To: mechanical and electrical design
Subject: kick-off, lift-top warehouse robot

Our order-picking customers want racks brought to the picker. We need a battery-powered mobile robot that drives under a standing rack, lifts it, carries it, turns it to face the picker and sets it down. Plan for 400 robots a year.

**The racks (existing, fixed)**
- Up to 1,000 x 1,000 mm and 300 kg loaded. The load's centre is up to 600 mm above the rack's underside and up to 70 mm off its middle.
- The flat underside stands 300 mm above the floor, with an identification code at its middle. The robot must read the code before and after lifting.
- The legs leave a clear circle of 900 mm, in which the robot must turn on the spot.
- A carried rack's feet must clear the floor by 20 mm.

**Duty**
- At least 1.3 m/s with a full rack. Lift within 5 s, half a turn of the rack within 4 s, and no limit on turns in one direction.
- Ramps of 5 % and door sills of 10 mm, in both directions.
- 8 hours between charges at a mean draw of 130 W.
- Own mass up to 140 kg, the limit of the service lifting tables.

**Surroundings**
- Dry, dusty indoor floors, 5 to 40 °C. People walk in the same aisles: ISO 3691-4 applies, with controlled stops to IEC 60204-1, category 1.
- Existing charging stations serve 51.2 V packs at 20 A. Their tongue needs an opening of 94 x 36 mm, centred 71 mm above the floor.
- The battery must come out without lifting the robot.

**Cost**
Aim for 9,000 euros in parts and assembly, and no more than 90,000 euros in tooling. Processes and suppliers are open.

# The design

**What the rack does to the robot**

Rack and robot together may weigh 425 kg with the robot at 125. The hard case is a stop. At 1.2 m/s² a 300 kg rack with its centre 600 up adds 300 × 1.2 × 0.6 = 216 N m at the plate to whatever its 70 mm offset does, and more further down. Every part from plate to casters must take that.

On a 5 % ramp, pulling away at 0.3 m/s² with 2 % rolling resistance, the wheels must push 208 + 128 + 83 = 419 N.

**A body that turns inside 900 mm**

The wheels stand on the line through the plate's centre, so the robot turns about its own middle. A rectangle of 740 x 545 mm would sweep 919 mm and hit the legs. Cutting the corners at 30 degrees brings this to about 780. The corner faces then hold the controls and lamps.

Lowered, the top is at 285 mm, 15 under the rack. A 40 mm stroke would lift the feet 25, and plate sag could take up to 8 of that. I choose 50.

**Keeping the drive wheels on the floor**

Wheels fixed to a body on four casters lose contact: a 10 mm sill under the front casters lifts them about 5 mm. Sprung wheels fail differently. At a friction of 0.37, a laden stop at 1.2 m/s² needs about 1.4 kN on the two wheels, but the empty robot weighs only 1.23 kN, so such springs would raise it off its casters.

Instead, each side has a rocker with a drive wheel and a front caster, pivoted 125 ahead of the wheel. The wheel takes 115/240 = 48 % of the pivot's load, or 44 % while the caster trails, so grip grows with payload. The rear casters are bolted rigidly to the chassis. With a centred load the wheels bear about a third of the weight, and a 1.2 m/s² stop needs 510/1,390 = 0.37 friction.

Each rocker turns in lined bushes on a 25 mm hardened axle. If a stop puts all 400 kg of body and rack on the two pivots, with the rack 70 aside, one takes about 2,460 N, at most 88 mm outside the web: 2,460 × 88 / 1,527 mm³ = 142 MPa.

Each wheel has a 400 W servo and a 15:1 reducer. That gives about 18 N m against 419 × 0.075 / 2 = 15.7 needed, and 1.57 m/s at 3,000 rpm. The hub is dished, so the reducer's bearings lie under the tread.

**One screw lifts at four points**

Four lifting screws would each have to be sized for an off-centre rack and kept in step. A central screw would stand where the code camera must look up. I use two cross shafts with four 50 mm cranks, swinging 30 degrees each way. Cam followers on the cranks run in slotted forks under the lift frame. Tie links join the shafts, so one 16 x 5 ball screw sees the same pull wherever the load sits.

Rack and lifted parts weigh (300 + 30) × 9.81 = 3.24 kN. The worst place is the top of the stroke: 3.24 × 43.3 / 63.7 = 2.2 kN in the screw, always in tension. Through the 10:1 reducer the servo needs about 0.22 N m of its 0.64. Its drive is limited to what the linkage bears.

Four 25 mm posts take side loads. They slide in short bushes with 0.15 play, so the cranks alone carry the tilting load. Spherical bearings let the shafts align themselves in welded webs.

**Turning without wires**

A geared slewing ring carries the plate, driven 240:1 by a 200 W servo. A full 1 m rack has about 50 kg m² of inertia. At 50 N m it reaches 70 deg/s in 1.2 s, and half a turn takes 3.8 s. The drive is set to 100 N m. Nothing on the plate needs wiring, so it can turn endlessly.

The code camera hangs in the ring under a 124 mm opening. It looks up 96 mm to a standing rack and 81 to a carried one.

**The load plate**

A rack may bear only on the plate's end edges, 354 from the centre. With offset and braking one edge gets 2,943 × (0.5 + 70/708) + 216/0.708 = 2.07 kN. Counting only the ring's 238 mm width, 9.53 mm plate sees 135 MPa. Aluminium 6061-T6 yields at about 240. The edge sags 3 to 8 mm. In steel the plate would weigh 25 kg instead of 8.7 and put the robot over 140 kg.

**Plate, sheet and a few moulds**

A cast chassis would use up the tooling money. Mine is laser-cut S235, 3 to 9.5 mm thick, tabbed together and welded. Only seats and threads that must line up across welds are finished afterwards. Guide plate and lift frame stay unwelded, each with its four post or bush seats bored in one set-up.

The long covers and skirts are bent steel sheet. Corners and end panels, with their recesses, are PC-ABS mouldings. Bearing housings are milled aluminium; cranks, forks and nut block are milled C45. The lift shafts are turned 42CrMo4. Tyres are NBR moulded onto steel hubs.

**Seeing people, and feeding it all**

One 270-degree scanner leaves a quarter of the circle blind. Two at opposite corners cover the whole of it, just under the plate, but for the shadows of a rack's legs. Someone may stand in one: the shadows must be worked out, with a third scanner if needed, for which a stop button must make room. Touch edges guard both ends, and stop buttons sit on opposite corners.

The 51.2 V, 21 Ah pack lies across the robot behind the wheels. Four leads reach the lift frame; they are flexing cable in hanging loops of 7.5 diameters' radius. Leads to the rockers and the actuator have free bows.

**Building it, and changing the pack**

The chassis is welded, finished and coated. Next come floor-mounted electronics, levers and shafts, and the actuator from the front. Rockers slide on from the sides, and the lift frame drops in from above with its slewing ring and drive. Tray, harness, pack and covers follow, and the load plate goes on last.

To change the pack, raise the lift, remove the left side cover, left skirt and battery angle, and slide it out sideways.

**Check against the brief**

- *300 kg, 600 high, 70 off centre:* met in normal running. In a full 1.2 m/s² stop with the load 70 forward, about 326 N m tips the body against 285 holding it. It nods onto its lower buffers and the front casters hold it. I estimate 0.1 m more stopping distance, to be tested and allowed for in the scanner fields. So controlled stops must be set to 0.5 m/s², with or without a rack, and no safe signal has to tell the two apart: even down a 5 % ramp and on the longer cranks below, (326 + 300 × 1.2 × 0.01) × (0.5 + 0.49) / 1.2 = 272 N m should stay under the 285. That is close for estimated masses, so it is to be tested. From 1.5 m/s such a stop takes 1.5² / (2 × 0.5) = 2.25 m, 1.3 more than at 1.2 m/s², and the scanner fields must be set for it plus the reaction time. If a fault drops the brakes at speed, their 2 × 1.3 × 15 / 0.075 = 520 N still stop a full load at about 1.2 m/s², and it may nod. Cranks, lift shafts and welds must still be worked out for strength and fatigue under this load.
- *Feet 20 clear:* met in normal running on a level floor, 35 less up to 8 of sag. Missed over a 10 mm sill, 17 at worst, at the foot of a ramp, about 13, and during that nod, when the front feet sink 16 to 20. Cranks of 60 mm at the same swing must add 10: 23 at worst without the nod, for a fifth more screw pull. They sink the forks 5 lower, less than 1 above the pack and into it within the 1.5 of overrun, and lift the shroud out of its collar, which it overlaps by 5, so both must be redrawn.
- *Passing under 300; 900 circle:* met, 285 and about 780. With the rear 47 longer for the bigger pack it sweeps 2 × √(417² + 122²) = 869, which leaves 15 at a leg: centring under the rack is to be tested.
- *Code reading:* met for distance, 81 and 96 mm within the camera's 70 to 150. Glare of its ring light in the glass is to be tested.
- *1.3 m/s:* met, 1.5.
- *5 s lift:* met, 50 / 12 = 4.2 plus short ramps. With 60 mm cranks the lift must run at 14.4 mm/s to keep this, at an unchanged servo speed.
- *Half turn in 4 s, endless:* met, 3.8 or less. The turntable's brake holds 168 N m, less than the drive's 200 peak.
- *5 % ramp:* met on torque. Grip is to be tested: I estimate 0.41 friction for the climb with an offset load, and up to about 0.75 for a full stop downhill, in reverse with the load set back. At 0.5 m/s² that falls to 0.75 × 0.99 / 1.69 = 0.44.
- *10 mm sills:* missed from rest. The 65 mm front casters need about 1.5 kN of push and the tyres grip to about 1.0. It must cross with a run-up, and in reverse it may stall. To be tested. Casters big enough to climb them would swing into the webs, so a question to the buyer: may sills get 200 mm wedges, a 5 % slope?
- *8 hours at 130 W:* missed with an aged pack: at 80 % it lasts 1,075 × 0.8 / 130 = 6.6 h. A new one lasts 1,075 Wh / 130 = 8.3 h, but only by being drained. Its 4.2 Ah cells stand in five rows, and six would last only 7.9 h when aged. The pack must grow to seven, 29.4 Ah: aged to 80 %, 1,505 × 0.8 / 130 = 9.3 h. Tyres, casters and tie links close its bay in, so the body must grow at the rear by two rows, about 47.
- *140 kg:* not shown yet. I estimate 125, or about 133 with 5 more for the bigger pack and 3 for the longer body; to be weighed.
- *Charging opening; pack out without lifting:* met, 94 x 36 centred at 71; the pack's underside, at 48.3, slides out over the touch edge's 47.5.
- *ISO 3691-4:* missed as long as someone can stand unseen in the shadow of a rack's leg. The touch edges don't make up for it: they start the same eased stop, so from 1.5 m/s the robot runs on for 2.25 m after the touch. Missed too for someone lying down: the scanners look out above the 211 mm deck, over the standard's 200 mm test body, and no performance level is named for them. Scanners of PL d that scan below 200 must replace them, and the covers make room. The rest of it is to be tested.
- *Stop category, dust and temperature:* to be tested.
- *Cost:* not costed. Parts, assembly and tooling must be priced at 400 a year, against 9,000 and 90,000 euros. The single lifting screw, the laser-cut chassis and the sheet covers serve it.

The model that follows still has two scanners above the deck, 50 mm cranks, the 21 Ah pack, the shorter rear and stops at 1.2 m/s². I hold back its release for the scanners and shadows, cranks, pack and longer rear, for the strength sums, weighing and costing, for the test of the eased stop, and for the buyer's answer on the sills.

design.py (build123d, millimetres) builds the pieces and their assembly, and ends with product, the parts list, where each made piece names the folder of its shop programs. Its other words: bodies: what moves as one, the first standing still; joins: how the copies of a body hold; joints: a tree, each at 0 in the pose drawn; stops: copies that meet at the end of a range; loops: pins that close a linkage; couples: gears, screws, belts and cables; rolls: how it runs on the floor; cables: drawn only; order: each copy with the way it comes from, and how far; show: about six seconds of the product at work; along: threaded on before the wire is fixed; carries: the load of its use; yearly: how many are made in a year; spec: the ratings, loads, sizes and flows of such a product; drives: what moves each axis; tools: tool points with their payload. Part 1 of 4:

FILE: design.py
"""Lift-top warehouse mobile robot, 300 kg class. The front is at -x, the robot's left at -y."""

from functools import cache
from math import acos, asin, atan2, cos, degrees, hypot, pi, radians, sin, sqrt, tan

from build123d import *


# ---- Stock and standard sizes
SHROUD_T, COVER_T, TRAY_T, DECK_T = 1.21, 1.9, 2.28, 3.04  # sheet gauges
BRACKET_T = DECK_T  # thick enough to be tapped M3
WEB_T, FLOOR_T, GUIDE_T, PLATE_T = 4.76, 6.35, 7.94, 9.53  # plate gauges
WALL, DRAFT, SHUT_OFF = 3, 1, 3  # mouldings
SEAM, FIT, REAMED, BUSH_PRESS, SLOT_PLAY, LEAD_IN = 0.5, 0.05, 0.03, 0.05, 0.24, 0.5
BUSH_PLAY = 0.04  # a wrapped bush closes to its nominal bore when it is pressed in, so its shaft is ground that much smaller
SKIRT_SEAM = 1.5  # the skirt stands on the floor and the covers hang from the top frame: this seam takes up the weldment's scatter
CLEAR = {3: 3.4, 4: 4.5, 5: 5.5, 6: 6.6, 8: 9}  # ISO 273, medium
PITCH = {3: 0.5, 4: 0.7, 5: 0.8, 6: 1, 8: 1.25}
SINK = 2.24  # ISO 10642: head over thread diameter
SIDES = (-1, 1)  # left, right

# ---- Body
HALF_L, HALF_W, END_HALF, CORNER_ANGLE, CORNER_R = 361, 263.5, 120, 30, 35
CLEARANCE, SKIRT_TOP, DECK_TOP, HEIGHT = 28, 115, 211, 285
RIM, RIM_T, RIM_R = 9, 2.3, 2
PANEL_HALF, COVER_HALF = 96.5, 236  # seams
FRONT_CHIN, REAR_CHIN = (78, 94), (71, 90)  # half width and height of an end panel's lower edge
PANEL_SCREWS = [(-75, 111), (75, 111)]
EDGE_OUT, EDGE_TOP, EDGE_R, EDGE_FOOT, EDGE_HEAD = 9, 47.5, 8, 171, 193  # touch edges, and where they run out
EDGE_SCREWS = [(x, s * y) for x, y in ((351, 100), (236, 252)) for s in SIDES]
CAMERA_Z, CAMERA_SLOT, CAMERA_SIZE, WINDOW_T = 124, (84, 21), (90, 25, 25), 2
SCREEN_SIZE, SCREEN_TILT, SCREEN_UP = (104, 66), 25, 49  # 4.3 inch; its middle along the slope
NICHE_FOOT, NICHE_BACK, NICHE_MOUTH, NICHE_Z = 68, 72, 92, 124  # half widths of the screen's niche, and its foot
DOCK_MOUTH, DOCK_Z, DOCK_DEPTH = (94, 36), 71, 37
DECK_SCREWS = [(x, s * y) for x, y in ((-332, 100), (285, 132)) for s in SIDES]
COVER_SCREWS = [(e * 98, s * 217) for s in SIDES for e in SIDES]
LIDARS, LIDAR_BASE, LIDAR_D, LIDAR_TOP, LIDAR_TURN = [(-243, 180), (264, -188)], (58, 38), 54, 263, 45

# ---- Corner faces: along the face from its end nearest the panel, and height
BAND, BAND_DEPTH = (156, 194), 1
RECESS_U, RECESS_SIZE, RECESS_DEPTH = 74.5, (107, 31), 10
CONTROL_Z, CONTROL_U, CONTROL_PITCH = 176, 38, 35
PORT_U, PORT_SIZE, PORT_SCREW = 54, (16, 13), 14  # RJ45
STOP_D, STOP_HOLE, BUTTON_D, BUTTON_HOLE = 30, 22, 21.5, 19  # IEC 60947-5-1 panel holes
LAMP = [(19, 143.5), (27, 133), (83, 133), (92, 124), (140, 124), (150, 135), (150, 143.5)]
CONTROL_BOSSES = [(u, z) for u in (13, 136) for z in (165, 187)]
SHORT_FLANGE, LONG_FLANGE = [(20, -25), (52, -25)], [(20, -25), (128, -25)]  # screws, along the face and behind it
STAYS_U, EDGE_LEAD_U = (50, 110, 42, 110), 80
LAMP_BOARD_AT, LAMP_BOARD, LAMP_BOARD_HOLES, LAMP_PLUG = (84, 137), (128, 34), [(-40, 12.5), (40, 12.5)], (0, -11)
SPEAKER_U, BOARD_T = 92, 1.6

# ---- Shroud and load plate
SHROUD_FRONT, SHROUD_REAR, SHROUD_HALF, SHROUD_CUT, SHROUD_R = -217, 152, 177, 59, 25
SHROUD_GAP, SHROUD_LID_HOLE = 2.5, 244
PLATE_HALF_W, PLATE_HOLE, PLATE_CIRCLE, PLATE_BREAK, PLATE_MOUTH = 259, 124, 215, 2, 6
PAD_T, PAD_INSET, PAD_HOLE, PAD_GAP = 3, 7, 250, 20
PAD_NOTCH, PAD_NOTCH_TIP, PAD_STEP = 76, 185, 180
PLATE_TOP = HEIGHT - PAD_T
PLATE_Z = PLATE_TOP - PLATE_T

# ---- Chassis
FLOOR_TOP, FRAME_TOP = CLEARANCE + FLOOR_T, DECK_TOP - DECK_T
FRAME_Z = FRAME_TOP - DECK_T
FLOOR_INSET, FRAME_PLAY = 2, 2.5
FRAME_INSET = RIM + FRAME_PLAY  # the covers' rims end short of the welded top frame
WEB_Y, WEB_FRONT, WEB_REAR, WEB_LAP = 120, -320, 310, 150
WEB_IN = WEB_Y - WEB_T
FRONT_BULK, REAR_BULK, BULK_HALF, WING_Z = -198, 219, 252, 138  # inner faces of the bulkheads
TAB, TAB_H, WEB_TABS, BULK_TABS = 30, 5, (-265, -70, 61), (-78, 78)
FRAME_TABS, FRAME_TAB_H = (222, 78), 2.5  # on the front and the rear bulkhead
SEAT_CLEAR, WEB_NOTCH = 42, (104, 132)  # the top frame's seam on a web begins that far behind the rear lift shaft
SHELF_W, SHELF_Y, DRIVER_HOLE = 22, (-8, 20), 13  # about its screw
GUARD_X, GUARD_HALF, GUARD_TOP, GUARD_WING = 80, 256, 122, (200, 158)  # the wall between tyres and pack; its wings, from and up to
GROMMET, FRONT_GROMMETS = (56, 24), [(s * 97, 168, 90) for s in SIDES]  # along, height, turn
REAR_GROMMETS = FRONT_GROMMETS + [(s * 196, 128, 0) for s in SIDES]
WEB_GROMMETS = [(198, 168, 90), (34, 168, 90), (-160, 168, 90), (-127, 99, 0), (-266, 104, 0), (-266, 187, 0), (262, 182, 0), (266, 132, 0)]
FOOT_SCREWS, FOOT_W = [(x, s * 246) for s in SIDES for x in (-153, 126)], 32
POST_W, BACKING_TOP, CLIP_SPAN, CLIP_Z = 20, 120, (-110, -89, -70), (56, 84)  # posts, feet and stays reach up behind the covers' lower edges
HANGER, HANGER_X, HANGER_Y, HANGER_Z = (72, 40), (8, 70), 212, 164
WEB_TIES, ROCKER_TIES = [(-88, 120), (60, 90), (95, 150)], [(-188, 108), (-52, 106), (-54, 58)]  # for the fixture, then for cable ties

# ---- Running gear
WHEEL_D, WHEEL_W, WHEEL_Y, TREAD = 150, 40, 208, 11
AXLE_Z = WHEEL_D / 2
CASTER_D, CASTER_W, CASTER_TRAIL, FRONT_CASTER, REAR_CASTER = 65, 48, 15, (-240, 185), (284, 112)
CASTER_H, CASTER_PLATE, CASTER_PITCH, CASTER_WELL = 90, 84, 64, 116
# The body stands on the two pivots and the two rear casters; the wheels take about half of what the pivots bear, which gives them the grip for steps, slopes and stops.
# In a hard stop with the load far forward the body nods onto the lower buffers, and the front casters hold it.
ROCKER_Y, PIVOT, ROCKER_SWING = 186, (-125, 64), (-3.5, 2.5)  # wheel up, wheel down
ROCKER_EYE, ROCKER_LOW, TAIL_END, TAIL_TOP = 54, 44, 75, 78
BRIDGE_WAIST = 275
PIN_D, HUB_D, HUB_L, BUSH_D, BUSH_FLANGE, END_PLAY = 25, 40, 80, 28, 1.5, 0.5  # ISO 3547 bushes
AXLE_D = PIN_D - BUSH_PLAY
PIVOT_SPAN = HUB_L + 2 * BUSH_FLANGE + 2 * END_PLAY
AXLE_HALF = WEB_Y + PIVOT_SPAN
KEEPER_W, KEEPER_H, KEEPER_BITE, KEEPER_SCREWS = 38, 24, 4, [(-12, 26), (12, 26)]
BUFFER_D, BUFFER_H, BUFFER_AT = 25, 15, (60, ROCKER_Y + PLATE_T / 2)
WASHER_D, WASHER_T, END_THREAD = 32, 4.76, (8, 18)

# ---- Servos and reducers of the 60 mm frame
SERVO, SERVO_PILOT, SERVO_CIRCLE, SERVO_SHAFT, WHEEL_SERVO_L, SMALL_SERVO_L = 60, 50, 70, 14, 118, 102
REDUCER_PILOT, REDUCER_CIRCLE, LIFT_REDUCER_L, TURN_REDUCER_H, TURN_INPUT = 40, 52, 55, 92, (40, -61)
NOSE_D, NOSE_CIRCLE, NOSE_FLANGE, NOSE_OUTPUT, OUTPUT_PILOT, OUTPUT_CIRCLE = 64, 75, 20, 74, 30, 40
WHEEL_RATIO, LIFT_RATIO, TURN_RATIO = 15, 10, 40

# ---- Lift
STROKE, CRANK, LEVER, LINK_ARM = 50, 50, 80, 35
LIMIT_PAST, OVERRUN = 0.5, 1.5  # beyond each end of the stroke: the limit switch, then the hard stop
SWING = degrees(asin(STROKE / 2 / CRANK))
SHAFT_X, SHAFT_Z, SHAFT_D, JOURNAL, SHOULDER_Y = (-50, 144), 175, 30, 25, 108
BEARING_D, BEARING_W, BEARING_RING, BEARING_BALL, BEARING_FIT, SPACER_D = 42, 20, 16, 35.5, 0.02, 30  # GE25, ISO 12240-1: they align themselves in the welded webs
HOUSING, HOUSING_R, HOUSING_PILOT, HOUSING_T, HOUSING_SCREWS = (64, 52), 6, 48, 8, (52, 40)
PILOT_SEAT = HOUSING_PILOT + 2 * FIT
CRANK_Y, CRANK_T, CRANK_HUB, CRANK_END = 133, 21, 44, 28
KEY_W, KEY_H, KEY_SEAT, KEY_WAY, CRANK_KEY, LEVER_KEY = 8, 7, 4, 3.3, 20, 50  # DIN 6885
FOLLOWER_D, FOLLOWER_W, FOLLOWER_STUD, FOLLOWER_PITCH, STUD_PLAIN, STUD_L = 26, 12, 10, 1.25, 11, 23  # CF10-1
FORK_X, FORK_Y, FORK_T, FORK_W, FORK_SLOT, FORK_TOE, FORK_SCREW, FORK_THREAD = 97, 156, 12, 52, (38, 26.2), 18, 15, 13
ROLLER_Z = SHAFT_Z - STROKE / 2
LEVER_HUB, EYE_D, TRUNNION_D, TRUNNION_BUSH, EYE_BUSH_L = 44, 24, 12, 14, 8
TRUNNION_L, TRUNNION_SEAT, SIDE_PLAY, TRUNNION_PLAY = 19, 9, 0.25, 1.2  # a pin, and how deep it is let in; the trunnions float between welded cheeks
EYE_PIN_D = TRUNNION_D - BUSH_PLAY
LINK_LAND, LINK_THREAD = TRUNNION_D + REAMED, (5, 13)  # r6 in reamed holes
TRUNNION = (-143, 99)
BLOCK, BLOCK_R, BLOCK_SPAN = (48, 44), 4, (-10, 42)
NUT_D, NUT_DEPTH, NUT_CIRCLE, NUT_FLANGE, NUT_THREAD = 28, 33, 38, 10, 12  # DIN 69051 nut
BALL_SCREW, LEAD, THRUST_D, THRUST_BORE, THRUST_W, THRUST_Z = 16, 5, 32, 12, 10, 6  # 7201 pair
THRUST_BOX, THRUST_R, THRUST_SPAN, PILOT_H, STOP_RING = (64, 52), 5, (-12, 33), 3, 8
ARM_Y = BLOCK[0] / 2 + TRUNNION_PLAY
LEVER_HALF = ARM_Y + PLATE_T
LINK_PIN_HALF = LEVER_HALF + PLATE_T + 2 * SIDE_PLAY
LUG_Y = THRUST_BOX[0] / 2 + TRUNNION_PLAY
LOW_SWING = degrees(asin((STROKE / 2 + OVERRUN) / CRANK))
NUT_PIN, LOW_PIN = [(SHAFT_X[0] + LEVER * sin(radians(a)), SHAFT_Z - LEVER * cos(radians(a))) for a in (SWING, LOW_SWING)]
NUT_OUT, NUT_LOW = [hypot(x - TRUNNION[0], z - TRUNNION[1]) for x, z in (NUT_PIN, LOW_PIN)]
ACTUATOR_TILT = degrees(atan2(NUT_PIN[1] - TRUNNION[1], NUT_PIN[0] - TRUNNION[0]))
SCREW_END = round(NUT_LOW + BLOCK_SPAN[1] + NUT_FLANGE + STOP_RING + 0.2, 1)
POST_AT, POST_D, POST_L, POST_SEAT, POST_PLAY = (82, 93), 25, 93, 3, 0.15
POSTS = [(e * POST_AT[0], s * POST_AT[1]) for s in SIDES for e in SIDES]
GUIDE_X, GUIDE_HALF, GUIDE_OPENING, GUIDE_L = (-118, 106), 118, 180, 11
GUIDE_SCREWS = [(x, s * 106) for s in SIDES for x in (-108, 36)]  # their shelves' seams stay clear of the bearing seats
GUIDE_Z = FRAME_Z + FLOOR_T
LIFT_TOP = 240
LIFT_Z = LIFT_TOP - PLATE_T
STANDOFFS, STANDOFF_H = [(e * 118, s * 122) for s in SIDES for e in SIDES], 25
LID_Z = LIFT_TOP + STANDOFF_H
POST_END = LIFT_Z + POST_SEAT - POST_L
LIMIT_SPAN, LIMIT_W, LIMIT_T, LIMIT_SCREWS, LIMIT_SLOT = (-30, 8), 16, 8, [(-24, -4.5), (-24, 4.5)], (18, 4.8)  # from the sensing spot
HOME_AT = (-100, 45)

# ---- Turntable
MODULE, RING_TEETH, PINION_TEETH, BACKLASH, PINION_ANGLE = 2.5, 108, 18, 0.15, 195
GEAR_Z, GEAR_W, PINION_Z, PINION_W, PINION_BORE, PINION_KEY = 243, 15, 242, 17, 16, (5, 2.3)  # DIN 6885
RING_BORE, RING_PILOT, RING_CIRCLE, RING_RACE, RING_BOSS, INNER_TOP = 126, 136, 160, 189, 238, 266
PINION_AT = tuple(MODULE * (RING_TEETH + PINION_TEETH) / 2 * f(radians(PINION_ANGLE)) for f in (cos, sin))
CUP_T, CUP_Z, CUP_FLOOR, CUP_LEAN, CUP_BEND, CUP_FLANGE, CUP_OPENING = 1.52, 204, 80, 15, 4, 180, 40
CODE_CAMERA, CODE_CAMERA_SCREWS, CODE_WINDOW = (42, 42, 36), [(0, s * 32) for s in SIDES], (50, 3)

# ---- Supply and controls
BATTERY, BATTERY_X, RAIL, RAIL_X, RAIL_SCREWS = (132, 480, 78), 150, (20, 440, 14), (-44, 44), (-150, 150)
BATTERY_Z = FLOOR_TOP + RAIL[2]
BATTERY_ANGLE_X, BATTERY_SCREW_Z, BATTERY_FOOT = 165, 62, 14
TRAY_X, TRAY_HALF, TRAY_Z, CLINCH_HOLE = (-329, -208), 112, 142, 5.4
LEDGE, LEDGE_X, LEDGE_SCREWS = (100, 17), -266, [(-38, 10), (38, 10)]  # from the web
CONTROLLER, CONTROLLER_AT, SAFETY, SAFETY_AT = (86, 130, 26), (-266, 32), (86, 56, 26), (-266, -70)
CONVERTER, CONVERTERS_AT = (74, 50, 30), [(-272, -70), (-272, 70)]
DRIVE, DRIVE_AT, DRIVE_SCREWS, DRIVE_THREAD = (80, 58, 28), (196, 171), [(-30, 0), (30, 0)], 9
RESISTOR, RESISTOR_AT = (40, 140, 20), (-66, 0)
MONITOR, MONITOR_AT = (36, 64, 26), (58, 60)
CONTACTOR, CONTACTOR_AT, EAR, EAR_T = (44, 44, 36), (59, 166), 7, 3.5
POWER_BOARD, POWER_BOARD_Z, POWER_BOARD_HOLES, BOARD_STANDOFF = (160, 78), 161, [(y, z) for y in (-75, 0, 75) for z in (-34, 34)], 12
MAIN_FUSE, FUSE_PEG = (-53, 3), 2.4
POWER_PLUGS = {"battery": (-70, 0), "drive contactor": (-4, 0), "jack": (-66, 26), "dock": (-22, 32), "24 V": (-53, -32), "12 V": (-37, -32),
               "rear left drive": (16, 32), "rear right drive": (32, 32), "front left drive": (48, 32), "front right drive": (64, 32),
               "control": (16.5, -30), "drive coil": (42, -22), "dock coil": (60, -22)}
LIDAR_SCREWS, BRACKET_SCREWS, BRACKET_DROP = [(-23, -23), (23, 23)], [(-16, -19), (16, -19)], 28
LIDAR_Z, LIDAR_REACH = DECK_TOP - LIDAR_BASE[1], 40.24
M12, SOCKET_L, SOCKET_PITCH, SOCKET_NOTCH = 12, 12, 22, 20  # IEC 61076-2-101, under a lidar
PLUG_D, PLUG_TOP, PLUG_DROP, PLUG_L = 15, 3, 27, 31  # an angled plug: its nut and its lead below the lidar, and its length from the axis
DOCK_TOP, DOCK_SCREWS, DOCK_WELL, DOCK_FOOT = 95, [(-55.5, -20), (55.5, -20)], 10, 19
DOCK_BLOCK = (126, DOCK_TOP - FLOOR_TOP, DOCK_DEPTH + 3)
CONTACT, CONTACT_U, CONTACT_HOLES, SLEEVE_D, SLEEVE_HOLE = (30, 26), 24, [(-8, 0), (8, 0)], 7, 7.2
PILOT_D, PILOT_AT = 10, (0, -31)
PLAIN_WASHER, LUG_L = (4.3, 9, 0.8), 18  # ISO 7089 M4; DIN 46234

# ---- Frames
CORNER = Plane((HALF_L, END_HALF, 0), (-sin(radians(CORNER_ANGLE)), cos(radians(CORNER_ANGLE)), 0), (cos(radians(CORNER_ANGLE)), sin(radians(CORNER_ANGLE)), 0))
MIRROR_CORNER = Plane((HALF_L, -END_HALF, 0), (sin(radians(CORNER_ANGLE)), cos(radians(CORNER_ANGLE)), 0), (cos(radians(CORNER_ANGLE)), -sin(radians(CORNER_ANGLE)), 0))
CORNER_PLAN = Plane(CORNER.location.inverse())  # the floor, as a corner shell sees it
END = Plane.YZ.offset(HALF_L)
SLOPE = Plane((0, NICHE_Z, 0), (1, 0, 0), (0, sin(radians(SCREEN_TILT)), cos(radians(SCREEN_TILT))))
NICHE_DEPTH = (DECK_TOP - NICHE_Z) * tan(radians(SCREEN_TILT))
ABOUT = Rot(0, 0, 180)
BELOW = (Align.CENTER, Align.CENTER, Align.MAX)
ABOVE = (Align.CENTER, Align.CENTER, Align.MIN)


# ---- Patterns and features

def ring(diameter, count, start=0, at=(0, 0)):
    """Points on a pitch circle."""
    turns = [radians(start + 360 * k / count) for k in range(count)]
    return [(at[0] + diameter / 2 * cos(a), at[1] + diameter / 2 * sin(a)) for a in turns]


def grid(width, height, at=(0, 0)):
    """The four corners of a rectangle."""
    return [(at[0] + e * width / 2, at[1] + s * height / 2) for s in SIDES for e in SIDES]


def moved(points, at):
    return [(x + at[0], y + at[1]) for x, y in points]


def both_ways(half):
    """An outline that is symmetric about its second axis, from its right half."""
    return [*half, *[(-x, y) for x, y in reversed(half)]]


def ears(size, at=(0, 0), axis=0):
    """The two screws of a unit that has an ear at each end."""
    reach = size[axis] / 2 + EAR
    return moved([(s * reach, 0) if axis == 0 else (0, s * reach) for s in SIDES], at)


def shape(points, radius=0):
    """A polygon as a sketch of its own, with round corners."""
    with BuildSketch() as s:
        with BuildLine():
            Polyline(*points, close=True)
        make_face()
        if radius:
            fillet(s.vertices(), radius)
    return s.sketch if s.sketch.face().normal_at().Z > 0 else Sketch([-s.sketch.face()])


def window(x0, x1, y0, y1, radius=0, mode=Mode.SUBTRACT):
    """A rectangle between its edges, in the open sketch."""
    with Locations(((x0 + x1) / 2, (y0 + y1) / 2)):
        if radius:
            RectangleRounded(abs(x1 - x0), abs(y1 - y0), radius, mode=mode)
        else:
            Rectangle(abs(x1 - x0), abs(y1 - y0), mode=mode)


def circles(points, diameter, mode=Mode.SUBTRACT):
    with Locations(*points):
        Circle(diameter / 2, mode=mode)


def holes(plane, points, diameter, depth):
    """Holes sunk into the open part from a plane."""
    with Locations(plane), Locations(*points):
        Cylinder(diameter / 2, depth, align=BELOW, mode=Mode.SUBTRACT)


def blind_threads(plane, points, d, depth):
    """Tapped holes, with the tap drill's run-on and point."""
    core = d - PITCH[d]
    run = depth + 3 * PITCH[d]
    with BuildSketch(Plane.XZ, mode=Mode.PRIVATE) as section:
        add(shape([(0, 0), (d / 2, 0), (d / 2, -depth), (core / 2, -depth), (core / 2, -run), (0, -run - 0.3 * core)]))
    tool = Solid.revolve(Plane.XZ * section.sketch_local.face(), 360, Axis.Z)
    with Locations(plane), Locations(*points):
        add(tool, mode=Mode.SUBTRACT)


def countersinks(plane, points, d, depth):
    with Locations(plane), Locations(*points):
        CounterSinkHole(CLEAR[d] / 2, SINK * d / 2, depth, 90)


def lead_ins(plane, points, diameter):
    """A chamfer at the mouth of each bore."""
    with Locations(plane), Locations(*points):
        Cone(diameter / 2 - LEAD_IN, diameter / 2 + LEAD_IN, 2 * LEAD_IN, align=BELOW, mode=Mode.SUBTRACT)


def level(z):
    return Plane.XY.offset(z)


def underside(z=0):
    """A plane that looks down; y runs the other way in it."""
    return Plane((0, 0, z), (1, 0, 0), (0, 0, -1))


def turned(profile):
    """A half section of (radius, z) points, to revolve about z."""
    return Plane.XZ * shape(profile).face()


def sleeve(bore, outside, z0, z1, edge=LEAD_IN):
    """The half section of a ring with broken edges."""
    a, b = bore / 2, outside / 2
    inner = [(a + edge, z1), (a, z1 - edge), (a, z0 + edge), (a + edge, z0)] if bore else [(0, z1), (0, z0)]
    return turned([(b - edge, z0), (b, z0 + edge), (b, z1 - edge), (b - edge, z1), *inner])


def keyway(bore, width, depth, angle=0):
    """A bore with its keyway, cut from the open sketch."""
    Circle(bore / 2, mode=Mode.SUBTRACT)
    Rectangle(bore / 2 + depth, width, angle, align=(Align.MIN, Align.CENTER), mode=Mode.SUBTRACT)


def two_eyes(d0, d1, distance):
    """Two circles, the second out along x, and the tangents between them."""
    lean = asin((d0 - d1) / 2 / distance)
    flank = [(x + d / 2 * sin(lean), d / 2 * cos(lean)) for x, d in ((0, d0), (distance, d1))]
    with BuildSketch() as s:
        with BuildLine():
            Line(flank[0], flank[1])
            ThreePointArc(flank[1], (distance + d1 / 2, 0), (flank[1][0], -flank[1][1]))
            Line((flank[1][0], -flank[1][1]), (flank[0][0], -flank[0][1]))
            ThreePointArc((flank[0][0], -flank[0][1]), (-d0 / 2, 0), flank[0])
        make_face()
    return s.sketch if s.sketch.face().normal_at().Z > 0 else Sketch([-s.sketch.face()])


def angle_section(along, up, t):
    """A bent angle with its outer corner at the origin; the inner radius is one thickness."""
    i, j = (1 if along > 0 else -1) * t, (1 if up > 0 else -1) * t
    with BuildSketch() as s:
        add(shape([(0, 0), (along, 0), (along, j), (i, j), (i, up), (0, up)]))
        fillet(s.vertices().sort_by_distance((0, 0))[0], 2 * t)
        fillet(s.vertices().sort_by_distance((i, j))[0], t)
    return s.sketch


def octagon(inset=0, half_width=HALF_W):
    """The body's plan."""
    lean = radians(CORNER_ANGLE)
    end = END_HALF - inset * tan(lean / 2)
    side = HALF_L - inset - (half_width - inset - end) * tan(lean)
    return shape(both_ways([(side, inset - half_width), (HALF_L - inset, -end), (HALF_L - inset, end), (side, half_width - inset)]), CORNER_R - inset)


def shroud_plan(inset=0, bend=2 * SHROUD_T):
    front, rear, half = SHROUD_FRONT + inset, SHROUD_REAR - inset, SHROUD_HALF - inset
    cut = SHROUD_CUT - inset * (2 - sqrt(2))
    with BuildSketch() as s:
        add(shape([(rear, -half), (rear, half), (front + cut, half), (front, half - cut), (front, cut - half), (front + cut, -half)]))
        fillet(s.vertices().filter_by_position(Axis.X, front - 1, 0), bend)
        fillet(s.vertices().group_by(Axis.X)[-1], SHROUD_R - inset)
    return s.sketch


def gear(teeth):
    """An involute outline of 20 degrees, a tooth on +x."""
    pitch = MODULE * teeth / 2
    base, root, tip = pitch * cos(radians(20)), pitch - 1.25 * MODULE, pitch + MODULE
    involute = lambda r: tan(acos(base / r)) - acos(base / r)
    half = lambda r: (pi * MODULE / 2 - BACKLASH) / 2 / pitch + involute(pitch) - involute(max(r, base))
    foot = max(base, root + 0.4 * MODULE)
    heel, edges = half(foot) + 0.2 * MODULE / root, []
    for k in range(teeth):
        at = lambda r, a: (r * cos(a + 2 * pi * k / teeth), r * sin(a + 2 * pi * k / teeth))
        for way in SIDES:
            edges.append(Edge.make_three_point_arc(*[at(r, way * half(r)) for r in (foot, (foot + tip) / 2, tip)]))
            edges.append(Edge.make_three_point_arc(at(root, way * heel), at(root + 0.25 * MODULE, way * (half(foot) + 0.02 * MODULE / root)), at(foot, way * half(foot))))
        edges += [Edge.make_line(at(tip, -half(tip)), at(tip, half(tip))), Edge.make_line(at(root, heel), at(root, 2 * pi / teeth - heel))]
    face = Face(Wire(edges))
    return Sketch([face if face.normal_at().Z > 0 else -face])

# ---- Load plate, shroud and deck

def make_load_plate():
    with BuildPart() as p:
        extrude(octagon(0, PLATE_HALF_W), PLATE_T)
        chamfer(p.edges().group_by(Axis.Z)[-1], PLATE_BREAK)
        holes(level(PLATE_T), [(0, 0)], PLATE_HOLE, PLATE_T)
        fillet(p.edges().group_by(Axis.Z)[-1].sort_by_distance((0, 0, PLATE_T))[0], PLATE_MOUTH)
        countersinks(level(PLATE_T), ring(PLATE_CIRCLE, 8), 8, PLATE_T)
    return p.part


def make_pad():
    flare = (PAD_NOTCH - PAD_GAP) / 2
    with BuildPart() as p:
        with BuildSketch():
            add(octagon(PAD_INSET, PLATE_HALF_W))
            window(-HALF_L, PAD_GAP / 2, -HALF_W, HALF_W)
            Circle(PAD_HOLE / 2, mode=Mode.SUBTRACT)
            with Locations((HALF_L, 0)):
                SlotOverall(2 * (HALF_L - PAD_NOTCH_TIP), PAD_NOTCH, mode=Mode.SUBTRACT)
            for s in SIDES:
                step = [(-PAD_GAP, PAD_STEP - 1.5 * PAD_GAP), (PAD_NOTCH / 2, PAD_STEP + flare), (PAD_NOTCH / 2, HALF_W + PAD_NOTCH), (-PAD_GAP - PAD_NOTCH, HALF_W)]
                add(shape([(x, s * y) for x, y in step], 12), mode=Mode.SUBTRACT)
        extrude(amount=PAD_T)
    return p.part


def band_half(inset, height):
    """Half of a sheet band round the lift; the other half is the same piece, turned over."""
    with BuildPart() as p:
        with BuildSketch():
            add(shroud_plan(inset))
            add(shroud_plan(inset + SHROUD_T, SHROUD_T), mode=Mode.SUBTRACT)
            window(-HALF_L, HALF_L, -HALF_W, 0)
        extrude(amount=height / 2, both=True)
    return p.part


SHROUD_H, COLLAR_H, SHROUD_INSET = LID_Z - DECK_TOP, LID_Z + SHROUD_T - FRAME_TOP, SHROUD_T + SHROUD_GAP


def make_shroud_wall():
    """Rises out of the collar and sinks back inside it, so that no edge comes down on the deck"""
    return band_half(SHROUD_INSET, SHROUD_H)


def make_collar_wall():
    """Stands in the deck's opening, round the lift."""
    return band_half(0, COLLAR_H)


def make_shroud_lid():
    with BuildPart() as p:
        with BuildSketch():
            add(shroud_plan(SHROUD_INSET))
            Circle(SHROUD_LID_HOLE / 2, mode=Mode.SUBTRACT)
            circles(STANDOFFS, CLEAR[4])
        extrude(amount=SHROUD_T)
    return p.part


def niche_plan(depth, mouth, back, out=0):
    """The notch that the screen's niche asks for, seen from above."""
    return shape([(HALF_L + 1, -mouth), (HALF_L + 1, mouth), (HALF_L - out, mouth), (HALF_L - depth, back), (HALF_L - depth, -back), (HALF_L - out, -mouth)])


def lidar_openings(play):
    with Locations(*LIDARS):
        RectangleRounded(LIDAR_BASE[0] + 2 * play, LIDAR_BASE[0] + 2 * play, 6 + play, LIDAR_TURN, mode=Mode.SUBTRACT)


def make_deck():
    with BuildPart() as p:
        with BuildSketch():
            add(octagon(RIM + SEAM))
            add(shroud_plan(-0.1), mode=Mode.SUBTRACT)
            add(niche_plan(NICHE_DEPTH + RIM + SEAM, PANEL_HALF + SEAM, NICHE_BACK + 5 + SEAM, RIM), mode=Mode.SUBTRACT)
            lidar_openings(2)
        extrude(amount=DECK_T)
        countersinks(level(DECK_T), DECK_SCREWS + COVER_SCREWS, 3, DECK_T)
    return p.part


def cup_line(inset):
    """The cup's inside, or its outside one thickness off, as (radius, z) corners."""
    depth, foot = INNER_TOP - CUP_Z, CUP_FLOOR / 2 + inset * tan(radians(45 - CUP_LEAN / 2))
    return [(r, z + CUP_T - inset) for r, z in ((CUP_OPENING / 2, 0), (foot, 0), (foot + depth * tan(radians(CUP_LEAN)), depth), (CUP_FLANGE / 2, depth))]


def make_camera_cup():
    """The dark well under the plate's opening. It hangs in the slewing ring; the code camera looks up through its floor"""
    inside, outside = cup_line(0), cup_line(CUP_T)
    with BuildPart() as p:
        with BuildSketch(Plane.XZ) as s:
            add(shape([*outside, *reversed(inside)]))
            for corner, radius in ((inside[1], CUP_BEND), (outside[2], CUP_BEND), (outside[1], CUP_BEND + CUP_T), (inside[2], CUP_BEND + CUP_T)):
                fillet(s.vertices().sort_by_distance(corner)[0], radius)
        revolve(axis=Axis.Z)
        holes(level(CUP_T), CODE_CAMERA_SCREWS, CLEAR[3], CUP_T)
        holes(level(inside[-1][1]), ring(RING_CIRCLE, 4), CLEAR[4], CUP_T)
    return p.part


# ---- Skirt and side covers

def chin(size, play):
    """An end panel's face."""
    half, low = size
    return shape(both_ways([(half + play / 2, low - play), (PANEL_HALF + play, SKIRT_TOP - play / 2), (PANEL_HALF + play, DECK_TOP + 1)]))


def make_left_skirt():
    """The band is parted at the middle of each end, as a brake can't close a hoop"""
    with BuildPart() as p:
        with BuildSketch(level(CLEARANCE)):
            add(octagon())
            add(octagon(COVER_T), mode=Mode.SUBTRACT)
            window(-2 * HALF_L, 2 * HALF_L, -0.05, 2 * HALF_W)
        extrude(amount=SKIRT_TOP + SEAM - SKIRT_SEAM - CLEARANCE)
        with BuildSketch(Plane.XZ):
            for e in SIDES:  # room for the touch edges
                notch = [(EDGE_FOOT - 1, CLEARANCE), (EDGE_HEAD - SEAM, EDGE_TOP + SEAM), (2 * HALF_L, EDGE_TOP + SEAM), (2 * HALF_L, CLEARANCE)]
                add(shape([(e * x, z) for x, z in notch]))
        extrude(amount=HALF_W + 1, mode=Mode.SUBTRACT)
        with BuildSketch(END):
            add(chin(REAR_CHIN, SKIRT_SEAM - SEAM / 2))
            window(-DOCK_MOUTH[0] / 2, DOCK_MOUTH[0] / 2, DOCK_Z - DOCK_MOUTH[1] / 2, SKIRT_TOP, mode=Mode.ADD)
        extrude(amount=-WALL, mode=Mode.SUBTRACT)
        with BuildSketch(Plane.YZ.offset(-HALF_L)):
            add(chin(FRONT_CHIN, SKIRT_SEAM - SEAM / 2))
        extrude(amount=WALL, mode=Mode.SUBTRACT)
    return p.part


def make_right_skirt():
    with BuildPart() as p:
        add(make_left_skirt().mirror(Plane.XZ))
    return p.part


def make_side_cover():
    """Its top outer edge lies on x; it hangs down, and its rim turns to +y."""
    with BuildPart() as p:
        extrude(Plane.YZ * angle_section(RIM, SKIRT_TOP + SEAM - DECK_TOP, COVER_T), COVER_HALF - SEAM / 2, both=True)
    return p.part


def bracket(foot, leg, width, t, foot_holes, leg_holes=()):
    """An angle: its foot runs along +y on z = 0, its leg up z. Holes are (across, along, diameter)."""
    with BuildPart() as p:
        extrude(Plane.YZ * angle_section(foot, leg, t), width / 2, both=True)
        for x, y, d in foot_holes:
            holes(level(t), [(x, y)], d, t)
        for x, z, d in leg_holes:
            holes(Plane.XZ, [(x, z)], d, t)
    return p.part


COVER_ANGLE_HOLE, SKIRT_FOOT_HOLE = HALF_W - COVER_T - COVER_SCREWS[-1][1], HALF_W - COVER_T - FOOT_SCREWS[-1][1]


def make_cover_angle():
    """Spot-welded inside a side cover"""
    return bracket(COVER_ANGLE_HOLE + 8, 75, 24, BRACKET_T, [(0, COVER_ANGLE_HOLE, 3)])


def make_skirt_foot():
    """Spot-welded inside a skirt half; its top backs the side cover"""
    return bracket(SKIRT_FOOT_HOLE + 9, BACKING_TOP - FLOOR_TOP, FOOT_W, BRACKET_T, [(0, SKIRT_FOOT_HOLE, CLEAR[5])])


def make_corner_stay():
    """The same angle, screwed to the floor behind a corner shell and the skirt"""
    return make_skirt_foot()


def make_skirt_clip():
    """Spot-welded inside a skirt's end, on y = 0; its tongue slides behind a panel post"""
    (heel, step, tip), rise = CLIP_SPAN, WALL + PLATE_T + SEAM - COVER_T
    with BuildPart() as p:
        with BuildSketch() as s:
            add(shape([(heel, 0), (step + COVER_T, 0), (step + COVER_T, rise), (tip, rise), (tip, rise + COVER_T), (step, rise + COVER_T), (step, COVER_T), (heel, COVER_T)]))
            for corner, radius in (((step + COVER_T, 0), 2), ((step, rise + COVER_T), 2), ((step, COVER_T), 1), ((step + COVER_T, rise), 1)):
                fillet(s.vertices().sort_by_distance(corner)[0], radius * COVER_T)
        extrude(amount=(CLIP_Z[1] - CLIP_Z[0]) / 2, both=True)
    return p.part


def make_touch_edge():
    """A switching rubber profile, formed to the body on its rail, with four tapped lugs."""
    run_out = Plane((EDGE_FOOT, HALF_W, CLEARANCE), z_dir=(EDGE_TOP - CLEARANCE, -1.5 * (EDGE_TOP - CLEARANCE), EDGE_FOOT - EDGE_HEAD))
    with BuildPart() as p:
        extrude(level(CLEARANCE) * octagon(-EDGE_OUT), EDGE_TOP - CLEARANCE)
        fillet(p.edges().group_by(Axis.Z)[0] + p.edges().group_by(Axis.Z)[-1], EDGE_R)
        extrude(level(CLEARANCE) * octagon(FLOOR_INSET), EDGE_TOP, mode=Mode.SUBTRACT)
        split(bisect_by=Plane.XZ, keep=Keep.BOTTOM)
        split(bisect_by=Plane.YZ.offset(EDGE_FOOT - 1))
        with BuildSketch(Plane.XZ):
            add(shape([(0, CLEARANCE), (EDGE_FOOT, CLEARANCE), (EDGE_HEAD, EDGE_TOP), (0, EDGE_TOP)]))
        extrude(amount=-2 * HALF_W, mode=Mode.SUBTRACT)
        with BuildSketch(run_out):
            Rectangle(90, 90)
        extrude(amount=-30, mode=Mode.SUBTRACT)
        mirror(about=Plane.XZ)
        with BuildSketch(level(FLOOR_TOP)):  # lugs
            with Locations(*moved(EDGE_SCREWS[:2], (2, 0)), *[(x, y * 1.008) for x, y in EDGE_SCREWS[2:]]):
                Rectangle(17, 17)
        extrude(amount=5)
        holes(level(FLOOR_TOP + 5), EDGE_SCREWS, 4, 5)
    return p.part


# ---- Mouldings: each looks along +z, the way its mould opens; y is the height above the floor

def rim_plane(drop, depth, draft=DRAFT):
    """A moulding's top, its foot, or the rim's underside: it rises inward by the draft, to that drop under the deck at that depth."""
    return Plane((0, DECK_TOP - drop, -depth), (1, 0, 0), (0, cos(radians(draft)), sin(radians(draft))))


CORNER_DEPTH = 36


@cache
def corner_skin():
    """A corner shell's outside, as a solid."""
    with BuildPart() as p:
        with BuildSketch(CORNER_PLAN.offset(SKIRT_TOP + SEAM)):
            add(octagon())
            window(COVER_HALF + SEAM / 2, 2 * HALF_L, PANEL_HALF + SEAM / 2, 2 * HALF_W, mode=Mode.INTERSECT)
        extrude(amount=DECK_TOP)
        split(bisect_by=rim_plane(0, CORNER_DEPTH), keep=Keep.BOTTOM)
        split(bisect_by=rim_plane(DECK_TOP - SKIRT_TOP - SEAM, 0))
        fillet(p.faces().sort_by(Axis.Y)[-1].edges().filter_by(lambda e: (e @ 0.5).Z > -CORNER_DEPTH - 2), RIM_R)
    return p.part


@cache
def corner_hollows():
    """The shallow band across a corner face, and the control recess in it."""
    with BuildPart() as p:
        with BuildSketch():
            window(-END_HALF, HALF_W, *BAND, mode=Mode.ADD)
        extrude(amount=-BAND_DEPTH)
        with BuildSketch(), Locations((RECESS_U, CONTROL_Z)):
            RectangleRounded(*RECESS_SIZE, 4)
        extrude(amount=-RECESS_DEPTH, taper=3)
    return p.part


@cache
def make_corner_shell():
    with BuildPart() as room:
        extrude(CORNER_PLAN * octagon(WALL), 2 * DECK_TOP)
        split(bisect_by=rim_plane(RIM_T, CORNER_DEPTH), keep=Keep.BOTTOM)
        extrude(CORNER_PLAN * octagon(RIM), 2 * DECK_TOP)
        with BuildSketch(level(-WALL - BAND_DEPTH)):  # keeps the wall even behind the band
            window(-END_HALF, HALF_W, BAND[0] - 1, BAND[1] + 1, mode=Mode.ADD)
        extrude(amount=WALL, taper=-45, mode=Mode.SUBTRACT)
    with BuildPart() as p:
        add(corner_skin())
        add(room.part, mode=Mode.SUBTRACT)
        with BuildSketch(level(-WALL)):  # the recess's collar, and screw bosses
            with Locations((RECESS_U, CONTROL_Z)):
                RectangleRounded(RECESS_SIZE[0] + 4, RECESS_SIZE[1] + 4, 6)
            circles(CONTROL_BOSSES + moved(LAMP_BOARD_HOLES, LAMP_BOARD_AT), 6.5, Mode.ADD)
        extrude(amount=WALL - RECESS_DEPTH, taper=2)
        add(corner_hollows(), mode=Mode.SUBTRACT)
        for points, depth in ((CONTROL_BOSSES, 7.8), (moved(LAMP_BOARD_HOLES, LAMP_BOARD_AT), 8.4)):  # pilot holes
            with BuildSketch(level(-RECESS_DEPTH)):
                circles(points, 2.45, Mode.ADD)
            extrude(amount=depth, taper=DRAFT, mode=Mode.SUBTRACT)
        extrude(shape(LAMP, 1.5), -2 * WALL, mode=Mode.SUBTRACT)
    return p.part


def mirrored(part):
    with BuildPart() as p:
        add(part.mirror(Plane.YZ))
    return p.part


def make_mirror_corner_shell():
    return mirrored(make_corner_shell())


def lamp_outline(grow):
    with BuildSketch() as s:
        add(shape(LAMP, 1.5))
        offset(amount=grow, kind=Kind.ARC)
    return s.sketch


LENS_FLANGE = 1.5


@cache
def make_lens():
    with BuildPart() as p:
        extrude(lamp_outline(-0.15), -WALL)
        with BuildSketch(level(-WALL)):  # glue flange
            add(lamp_outline(2))
            window(LAMP[4][0] + 4, HALF_W, 0, DECK_TOP)
        extrude(amount=-LENS_FLANGE)
    return p.part


def make_mirror_lens():
    return mirrored(make_lens())


def panel_blank(face, depth):
    """An end panel's outside, as a solid that deep."""
    with BuildPart() as p:
        extrude(face, -depth)
        split(bisect_by=rim_plane(0, CORNER_DEPTH), keep=Keep.BOTTOM)
        split(bisect_by=rim_plane(SEAM, RIM, SHUT_OFF), keep=Keep.BOTTOM)
        fillet(p.faces().sort_by(Axis.Z)[-1].edges().sort_by(Axis.Y)[-1], RIM_R)
    return p.part


def camera_slot():
    with BuildPart() as p:
        with BuildSketch(), Locations((0, CAMERA_Z)):
            SlotOverall(CAMERA_SLOT[0] + 7, CAMERA_SLOT[1] + 7)
        extrude(amount=-WALL, taper=42)
    return p.part


def make_front_panel():
    with BuildPart() as room:
        with Locations((0, 0, -WALL)):
            Box(2 * HALF_W, 2 * HALF_W, RIM, align=BELOW)
        split(bisect_by=rim_plane(RIM_T, CORNER_DEPTH), keep=Keep.BOTTOM)
    with BuildPart() as p:
        add(panel_blank(chin(FRONT_CHIN, -SEAM / 2), RIM))
        add(room.part, mode=Mode.SUBTRACT)
        add(camera_slot(), mode=Mode.SUBTRACT)
        holes(Plane.XY, PANEL_SCREWS, CLEAR[4], WALL)
    return p.part


def make_camera_window():
    with BuildPart() as p:
        with BuildSketch():
            SlotOverall(CAMERA_SLOT[0] + 14, CAMERA_SLOT[1] + 14)
        extrude(amount=WINDOW_T)
    return p.part


def niche(grow):
    """The room in front of the screen: a slope between two facets."""
    foot, back, mouth = Vector(NICHE_FOOT, NICHE_Z, 0), Vector(NICHE_BACK, DECK_TOP, -NICHE_DEPTH), Vector(NICHE_MOUTH, DECK_TOP, 0)
    facet = (mouth - foot).cross(back - foot) * -1
    facet = facet if facet.Z > 0 else -facet
    with BuildPart() as p:
        with Locations((0, DECK_TOP, 0)):
            Box(2 * HALF_W, 2 * DECK_TOP, 4 * NICHE_DEPTH)
        split(bisect_by=SLOPE.offset(-grow))
        for s in SIDES:
            split(bisect_by=Plane((s * foot.X, foot.Y, 0), z_dir=(s * facet.X, facet.Y, facet.Z)).offset(-grow))
    return p.part


def make_rear_panel():
    with BuildPart() as room:
        with Locations((0, 0, -WALL)):
            Box(2 * HALF_W, 2 * HALF_W, 2 * NICHE_DEPTH, align=BELOW)
        add(niche(WALL), mode=Mode.SUBTRACT)
        split(bisect_by=rim_plane(RIM_T, CORNER_DEPTH), keep=Keep.BOTTOM)
    with BuildPart() as p:
        add(panel_blank(chin(REAR_CHIN, -SEAM / 2), NICHE_DEPTH + RIM))
        extrude(Plane(END.location.inverse()) * niche_plan(NICHE_DEPTH + RIM, PANEL_HALF, NICHE_BACK + 5, RIM), 2 * DECK_TOP, mode=Mode.INTERSECT)
        add(room.part, mode=Mode.SUBTRACT)
        add(niche(0), mode=Mode.SUBTRACT)
        with Locations(SLOPE), Locations((0, SCREEN_UP)):
            Box(SCREEN_SIZE[0] + SEAM, SCREEN_SIZE[1] + SEAM, 2 * WALL + 1, mode=Mode.SUBTRACT)
        holes(Plane.XY, PANEL_SCREWS, CLEAR[4], WALL)
    return p.part


# ---- Control plates, in a corner shell's frame

CONTROLS = [(CONTROL_U + k * CONTROL_PITCH, CONTROL_Z) for k in range(3)]
PORT_SCREWS = [(PORT_U + s * PORT_SCREW, CONTROL_Z + 1) for s in SIDES]
CONTROL_BACK = -RECESS_DEPTH - BRACKET_T


def control_plate(openings, screws):
    """The floor of a recess. A flange hangs it under the top frame, long over a stop button and short beside a lidar"""
    first, last = screws[0][0] - 12, screws[1][0] + 12
    with BuildPart() as p:
        with BuildSketch(Plane((first, FRAME_Z, -RECESS_DEPTH), (0, 1, 0), (1, 0, 0))):
            add(angle_section(-20, -23, BRACKET_T))
        extrude(amount=last - first)
        with BuildSketch(level(-RECESS_DEPTH)):
            window(6, 143, BAND[0] + 1, BAND[1] + 1, 2, Mode.ADD)
        extrude(amount=-BRACKET_T)
        extrude(level(-RECESS_DEPTH) * openings, -BRACKET_T, mode=Mode.SUBTRACT)
        holes(level(-RECESS_DEPTH), CONTROL_BOSSES, CLEAR[3], BRACKET_T)
        holes(Plane.XZ.offset(BRACKET_T - FRAME_Z), screws, 3, BRACKET_T)
    return p.part


def make_port_plate():
    with BuildSketch() as s:
        circles(CONTROLS[2:], STOP_HOLE + 0.3, Mode.ADD)
        circles(PORT_SCREWS, CLEAR[3], Mode.ADD)
        with Locations((PORT_U, CONTROL_Z)):
            Rectangle(PORT_SIZE[0] + SEAM, PORT_SIZE[1] + SEAM)
    return control_plate(s.sketch, LONG_FLANGE)


def make_button_plate():
    with BuildSketch() as s:
        circles(CONTROLS[2:], STOP_HOLE + 0.3, Mode.ADD)
        circles(CONTROLS[:2], BUTTON_HOLE + 0.3, Mode.ADD)
    return control_plate(s.sketch, LONG_FLANGE)


def make_speaker_plate():
    with BuildSketch() as s:  # brake release and sound slots
        circles(CONTROLS[:1], BUTTON_HOLE + 0.3, Mode.ADD)
        with Locations((SPEAKER_U, CONTROL_Z)), GridLocations(6, 0, 6, 1):
            SlotOverall(16, 2.5, 90)
    return mirrored(control_plate(s.sketch, SHORT_FLANGE))


def make_charge_plate():
    with BuildSketch() as s:  # socket for the charging cable
        circles(CONTROLS[:1], BUTTON_HOLE + 0.3, Mode.ADD)
    return mirrored(control_plate(s.sketch, SHORT_FLANGE))


def board(size, screws):
    with BuildPart() as p:
        with BuildSketch():
            RectangleRounded(*size, 2)
            circles(screws, 3.2)
        extrude(amount=BOARD_T)
    return p.part


def make_lamp_board():
    return board(LAMP_BOARD, LAMP_BOARD_HOLES)


def make_power_board():
    with BuildPart() as p:
        add(board(POWER_BOARD, POWER_BOARD_HOLES))
        holes(level(BOARD_T), [MAIN_FUSE], FUSE_PEG, BOARD_T)
    return p.part


DOCK_POCKET = (DOCK_MOUTH[0] + 2, DOCK_MOUTH[1] + 2, 5)
CONTACT_ROOF = DOCK_Z + DOCK_POCKET[1] / 2
CONTACT_SCREWS = [point for s in SIDES for point in moved(CONTACT_HOLES, (s * CONTACT_U, DOCK_SCREWS[0][1]))]


def make_dock_socket():
    """An insulating block on the floor; its mouth looks along +z."""
    with BuildPart() as p:
        with Locations((0, FLOOR_TOP + DOCK_BLOCK[1] / 2)):
            Box(*DOCK_BLOCK, align=BELOW)
        with BuildSketch(), Locations((0, DOCK_Z)):
            RectangleRounded(*DOCK_POCKET)
        extrude(amount=-DOCK_DEPTH, mode=Mode.SUBTRACT)
        holes(Plane.XZ.offset(-FLOOR_TOP), DOCK_SCREWS, CLEAR[5], DOCK_FOOT)
        holes(Plane.XZ.offset(-FLOOR_TOP - DOCK_FOOT), DOCK_SCREWS, DOCK_WELL, DOCK_BLOCK[1])
        holes(Plane.XZ.offset(-CONTACT_ROOF), [*CONTACT_SCREWS, PILOT_AT], SLEEVE_HOLE, DOCK_BLOCK[1])
    return p.part


def make_dock_contact():
    """Under the socket's roof"""
    with BuildPart() as p:
        with BuildSketch():
            RectangleRounded(*CONTACT, 4)
            circles(CONTACT_HOLES, 4)
        extrude(amount=FLOOR_T)
    return p.part


def make_pilot_contact():
    """At the back of the socket, so that the charger's tongue meets it last and leaves it first"""
    with BuildPart() as p:
        revolve(sleeve(0, PILOT_D, 0, FLOOR_T), Axis.Z)
        holes(level(FLOOR_T), [(0, 0)], 4, FLOOR_T)
    return p.part


# ---- Chassis weldment: S235, tabbed and MIG-welded. Upright plates are drawn with y as their height

FRONT_CASTERS = [(FRONT_CASTER[0], s * FRONT_CASTER[1]) for s in SIDES]
REAR_CASTERS = [(REAR_CASTER[0], s * REAR_CASTER[1]) for s in SIDES]
BUFFERS = [(BUFFER_AT[0], s * BUFFER_AT[1]) for s in SIDES]
RAIL_HOLES = [(BATTERY_X + x, y) for x in RAIL_X for y in RAIL_SCREWS]

BATTERY_FEET = [(BATTERY_ANGLE_X, s * (BATTERY[1] / 2 + BATTERY_FOOT)) for s in SIDES]
DOCK_FEET = [(HALF_L - WALL + back, y) for y, back in DOCK_SCREWS]
CONVERTER_SCREWS = [point for at in CONVERTERS_AT for point in ears(CONVERTER, at)]
RESISTOR_SCREWS, MONITOR_SCREWS = ears(RESISTOR, RESISTOR_AT, 1), ears(MONITOR, MONITOR_AT, 1)
EDGE_HOLES = EDGE_SCREWS + [(-x, -y) for x, y in EDGE_SCREWS]
LUG_TAB, LUG_END = -165, PIVOT[0] + 24
CORNERS = [ABOUT * CORNER.location, CORNER.location, ABOUT * MIRROR_CORNER.location, MIRROR_CORNER.location]  # front left, rear right, front right, rear left
HANDS, FLANGES = (1, 1, -1, -1), (LONG_FLANGE, LONG_FLANGE, SHORT_FLANGE, SHORT_FLANGE)
CORNER_SCREWS = [tuple((corner * Pos(hand * u, 0, back)).position)[:2] for corner, hand, screws in zip(CORNERS, HANDS, FLANGES) for u, back in screws]
STAYS = [corner * Pos(hand * u, FLOOR_TOP, -WALL) * Rot(-90, 0, 0) for corner, hand, u in zip(CORNERS, HANDS, STAYS_U)]
STAY_SCREWS = [tuple((stay * Pos(0, SKIRT_FOOT_HOLE)).position)[:2] for stay in STAYS]
FLOOR_THREADS = {4: CONVERTER_SCREWS + RESISTOR_SCREWS + MONITOR_SCREWS, 5: RAIL_HOLES + BATTERY_FEET + FOOT_SCREWS + STAY_SCREWS + DOCK_FEET, 6: BUFFERS}


def tabs(places):
    for x in places:
        window(x - TAB / 2, x + TAB / 2, FLOOR_TOP - TAB_H, FLOOR_TOP + 1, mode=Mode.ADD)


def frame_tabs(y):
    """They set the top frame, and with it the covers, over the floor."""
    for s in SIDES:
        window(s * y - TAB / 2, s * y + TAB / 2, FRAME_Z - 1, FRAME_Z + FRAME_TAB_H, mode=Mode.ADD)


def grommet_holes(places):
    for x, y, turn in places:
        with Locations((x, y)):
            SlotOverall(*GROMMET, turn, mode=Mode.SUBTRACT)


def threads(table):
    for d, points in table.items():
        circles(points, d)


def make_floor():
    with BuildPart() as p:
        with BuildSketch():
            add(octagon(FLOOR_INSET))
            circles(FRONT_CASTERS + REAR_CASTERS, CASTER_WELL)
            for s in SIDES:
                tyre, step, inner, outer = AXLE_Z - 2, WHEEL_Y - 3, ROCKER_Y - 14, HALF_W + 9
                bay = both_ways([(40, inner), (40, step), (tyre, step), (tyre, outer)])  # wheel and reducer slide in through it
                add(shape([(x, s * y) for x, y in bay], 5), mode=Mode.SUBTRACT)
                with Locations(*[(x, s * (WEB_Y - WEB_T / 2)) for x in WEB_TABS]):
                    Rectangle(TAB + SLOT_PLAY, WEB_T + SLOT_PLAY, mode=Mode.SUBTRACT)
                with Locations((LUG_TAB, s * (LUG_Y + PLATE_T / 2))):
                    Rectangle(TAB + SLOT_PLAY, PLATE_T + SLOT_PLAY, mode=Mode.SUBTRACT)
            with Locations(*[(x, y) for x in (FRONT_BULK - WEB_T / 2, GUARD_X + WEB_T / 2, REAR_BULK + WEB_T / 2) for y in BULK_TABS]):
                Rectangle(WEB_T + SLOT_PLAY, TAB + SLOT_PLAY, mode=Mode.SUBTRACT)
            threads(FLOOR_THREADS)
        extrude(amount=FLOOR_T)
        countersinks(underside(), [(x, -y) for x, y in EDGE_HOLES], 4, FLOOR_T)
    return p.part


SHAFTS = [(x, SHAFT_Z) for x in SHAFT_X]
LIMITS = [(POST_AT[0], POST_END - LIMIT_PAST), (POST_AT[0], POST_END + STROKE + LIMIT_PAST)]
WEB_THREADS = {4: [point for at in SHAFTS for point in grid(*HOUSING_SCREWS, at)]}
AXLE_SEAT, PAD_TOP, PAD_HALF = PIN_D, CASTER_H + PLATE_T, CASTER_PLATE / 2 + 2
KEEPER_HOLES = moved([(up, along) for along, up in KEEPER_SCREWS], PIVOT)


def make_web():
    with BuildPart() as p:
        with BuildSketch():
            tail = REAR_BULK + WEB_T + SLOT_PLAY  # it reaches over the rear bulkhead, and down to the caster bridge
            add(shape([(WEB_FRONT, FLOOR_TOP), (REAR_BULK, FLOOR_TOP), (REAR_BULK, WEB_LAP), (tail, WEB_LAP), (tail, PAD_TOP), (WEB_REAR, PAD_TOP), (WEB_REAR, FRAME_Z), (WEB_FRONT, FRAME_Z)]))
            tabs(WEB_TABS)
            window(FRONT_BULK - WEB_T - SLOT_PLAY / 2, FRONT_BULK + SLOT_PLAY / 2, WING_Z, DECK_TOP)
            window(-42, 42, 0, 124, 10)  # wheel servo
            window(GUARD_X, tail - 1, 0, BATTERY_Z + BATTERY[2] + 2, 3)  # pack
            grommet_holes(WEB_GROMMETS)
            with Locations(*moved(LIMITS, (LIMIT_SCREWS[0][0], 0))):  # each limit switch is set in its slot
                SlotOverall(*LIMIT_SLOT, 90, mode=Mode.SUBTRACT)
            circles(SHAFTS, PILOT_SEAT)
            circles([PIVOT], AXLE_SEAT)
            circles(KEEPER_HOLES, CLEAR[4])
            circles(WEB_TIES, CLEAR[6])
            threads(WEB_THREADS)
        extrude(amount=WEB_T)
        lead_ins(level(WEB_T), SHAFTS, PILOT_SEAT)
    return p.part


def make_battery_guard():
    """Keeps what the tyres throw off the pack and the rear drives, and with the rear bulkhead steers the pack home."""
    wing, top = GUARD_WING
    with BuildPart() as p:
        with BuildSketch() as s:
            add(shape(both_ways([(GUARD_HALF, FLOOR_TOP), (GUARD_HALF, top), (wing, top), (wing - 20, GUARD_TOP)])))
            fillet(s.vertices().filter_by_position(Axis.Y, GUARD_TOP, top), 6)
            tabs(BULK_TABS)
        extrude(amount=DECK_T)
    return p.part


DRIVE_HOLES = [point for s in SIDES for point in moved(DRIVE_SCREWS, (s * DRIVE_AT[0], DRIVE_AT[1]))]
CONTACTOR_SCREWS = [point for s in SIDES for point in ears(CONTACTOR, (s * CONTACTOR_AT[0], CONTACTOR_AT[1]), 1)]
BOARD_POSTS = moved(POWER_BOARD_HOLES, (0, POWER_BOARD_Z))
FRONT_THREADS = {4: moved(BRACKET_SCREWS, (LIDARS[0][1], LIDAR_Z))}
REAR_THREADS = {4: moved(BRACKET_SCREWS, (LIDARS[1][1], LIDAR_Z)) + CONTACTOR_SCREWS}
STANDOFF_D = 4.2


def make_front_bulkhead():
    with BuildPart() as p:
        with BuildSketch():
            add(shape(both_ways([(WEB_IN - 0.1, FLOOR_TOP), (WEB_IN - 0.1, WING_Z), (BULK_HALF, WING_Z), (BULK_HALF, FRAME_Z)])))
            tabs(BULK_TABS)
            frame_tabs(FRAME_TABS[0])
            window(-35, 35, 55, 142, 4)  # lift actuator
            grommet_holes(FRONT_GROMMETS)
            threads(FRONT_THREADS)
        extrude(amount=WEB_T)
        countersinks(underside(), [(y, -z) for y, z in DRIVE_HOLES], 4, WEB_T)
    return p.part


def make_rear_bulkhead():
    with BuildPart() as p:
        with BuildSketch():
            window(-BULK_HALF, BULK_HALF, FLOOR_TOP, FRAME_Z, mode=Mode.ADD)
            tabs(BULK_TABS)
            frame_tabs(FRAME_TABS[1])
            for s in SIDES:
                window(s * (WEB_IN - SLOT_PLAY / 2), s * (WEB_Y + SLOT_PLAY / 2), WEB_LAP, DECK_TOP)
                window(s * 166, s * 232, 54, 104, 12)
            grommet_holes(REAR_GROMMETS)
            circles(BOARD_POSTS, STANDOFF_D)
            threads(REAR_THREADS)
        extrude(amount=WEB_T)
        countersinks(level(WEB_T), DRIVE_HOLES, 4, WEB_T)
    return p.part


CASTER_SCREWS = grid(CASTER_PITCH, CASTER_PITCH)
BRIDGE_SCREWS = [point for at in REAR_CASTERS for point in moved(CASTER_SCREWS, at)]
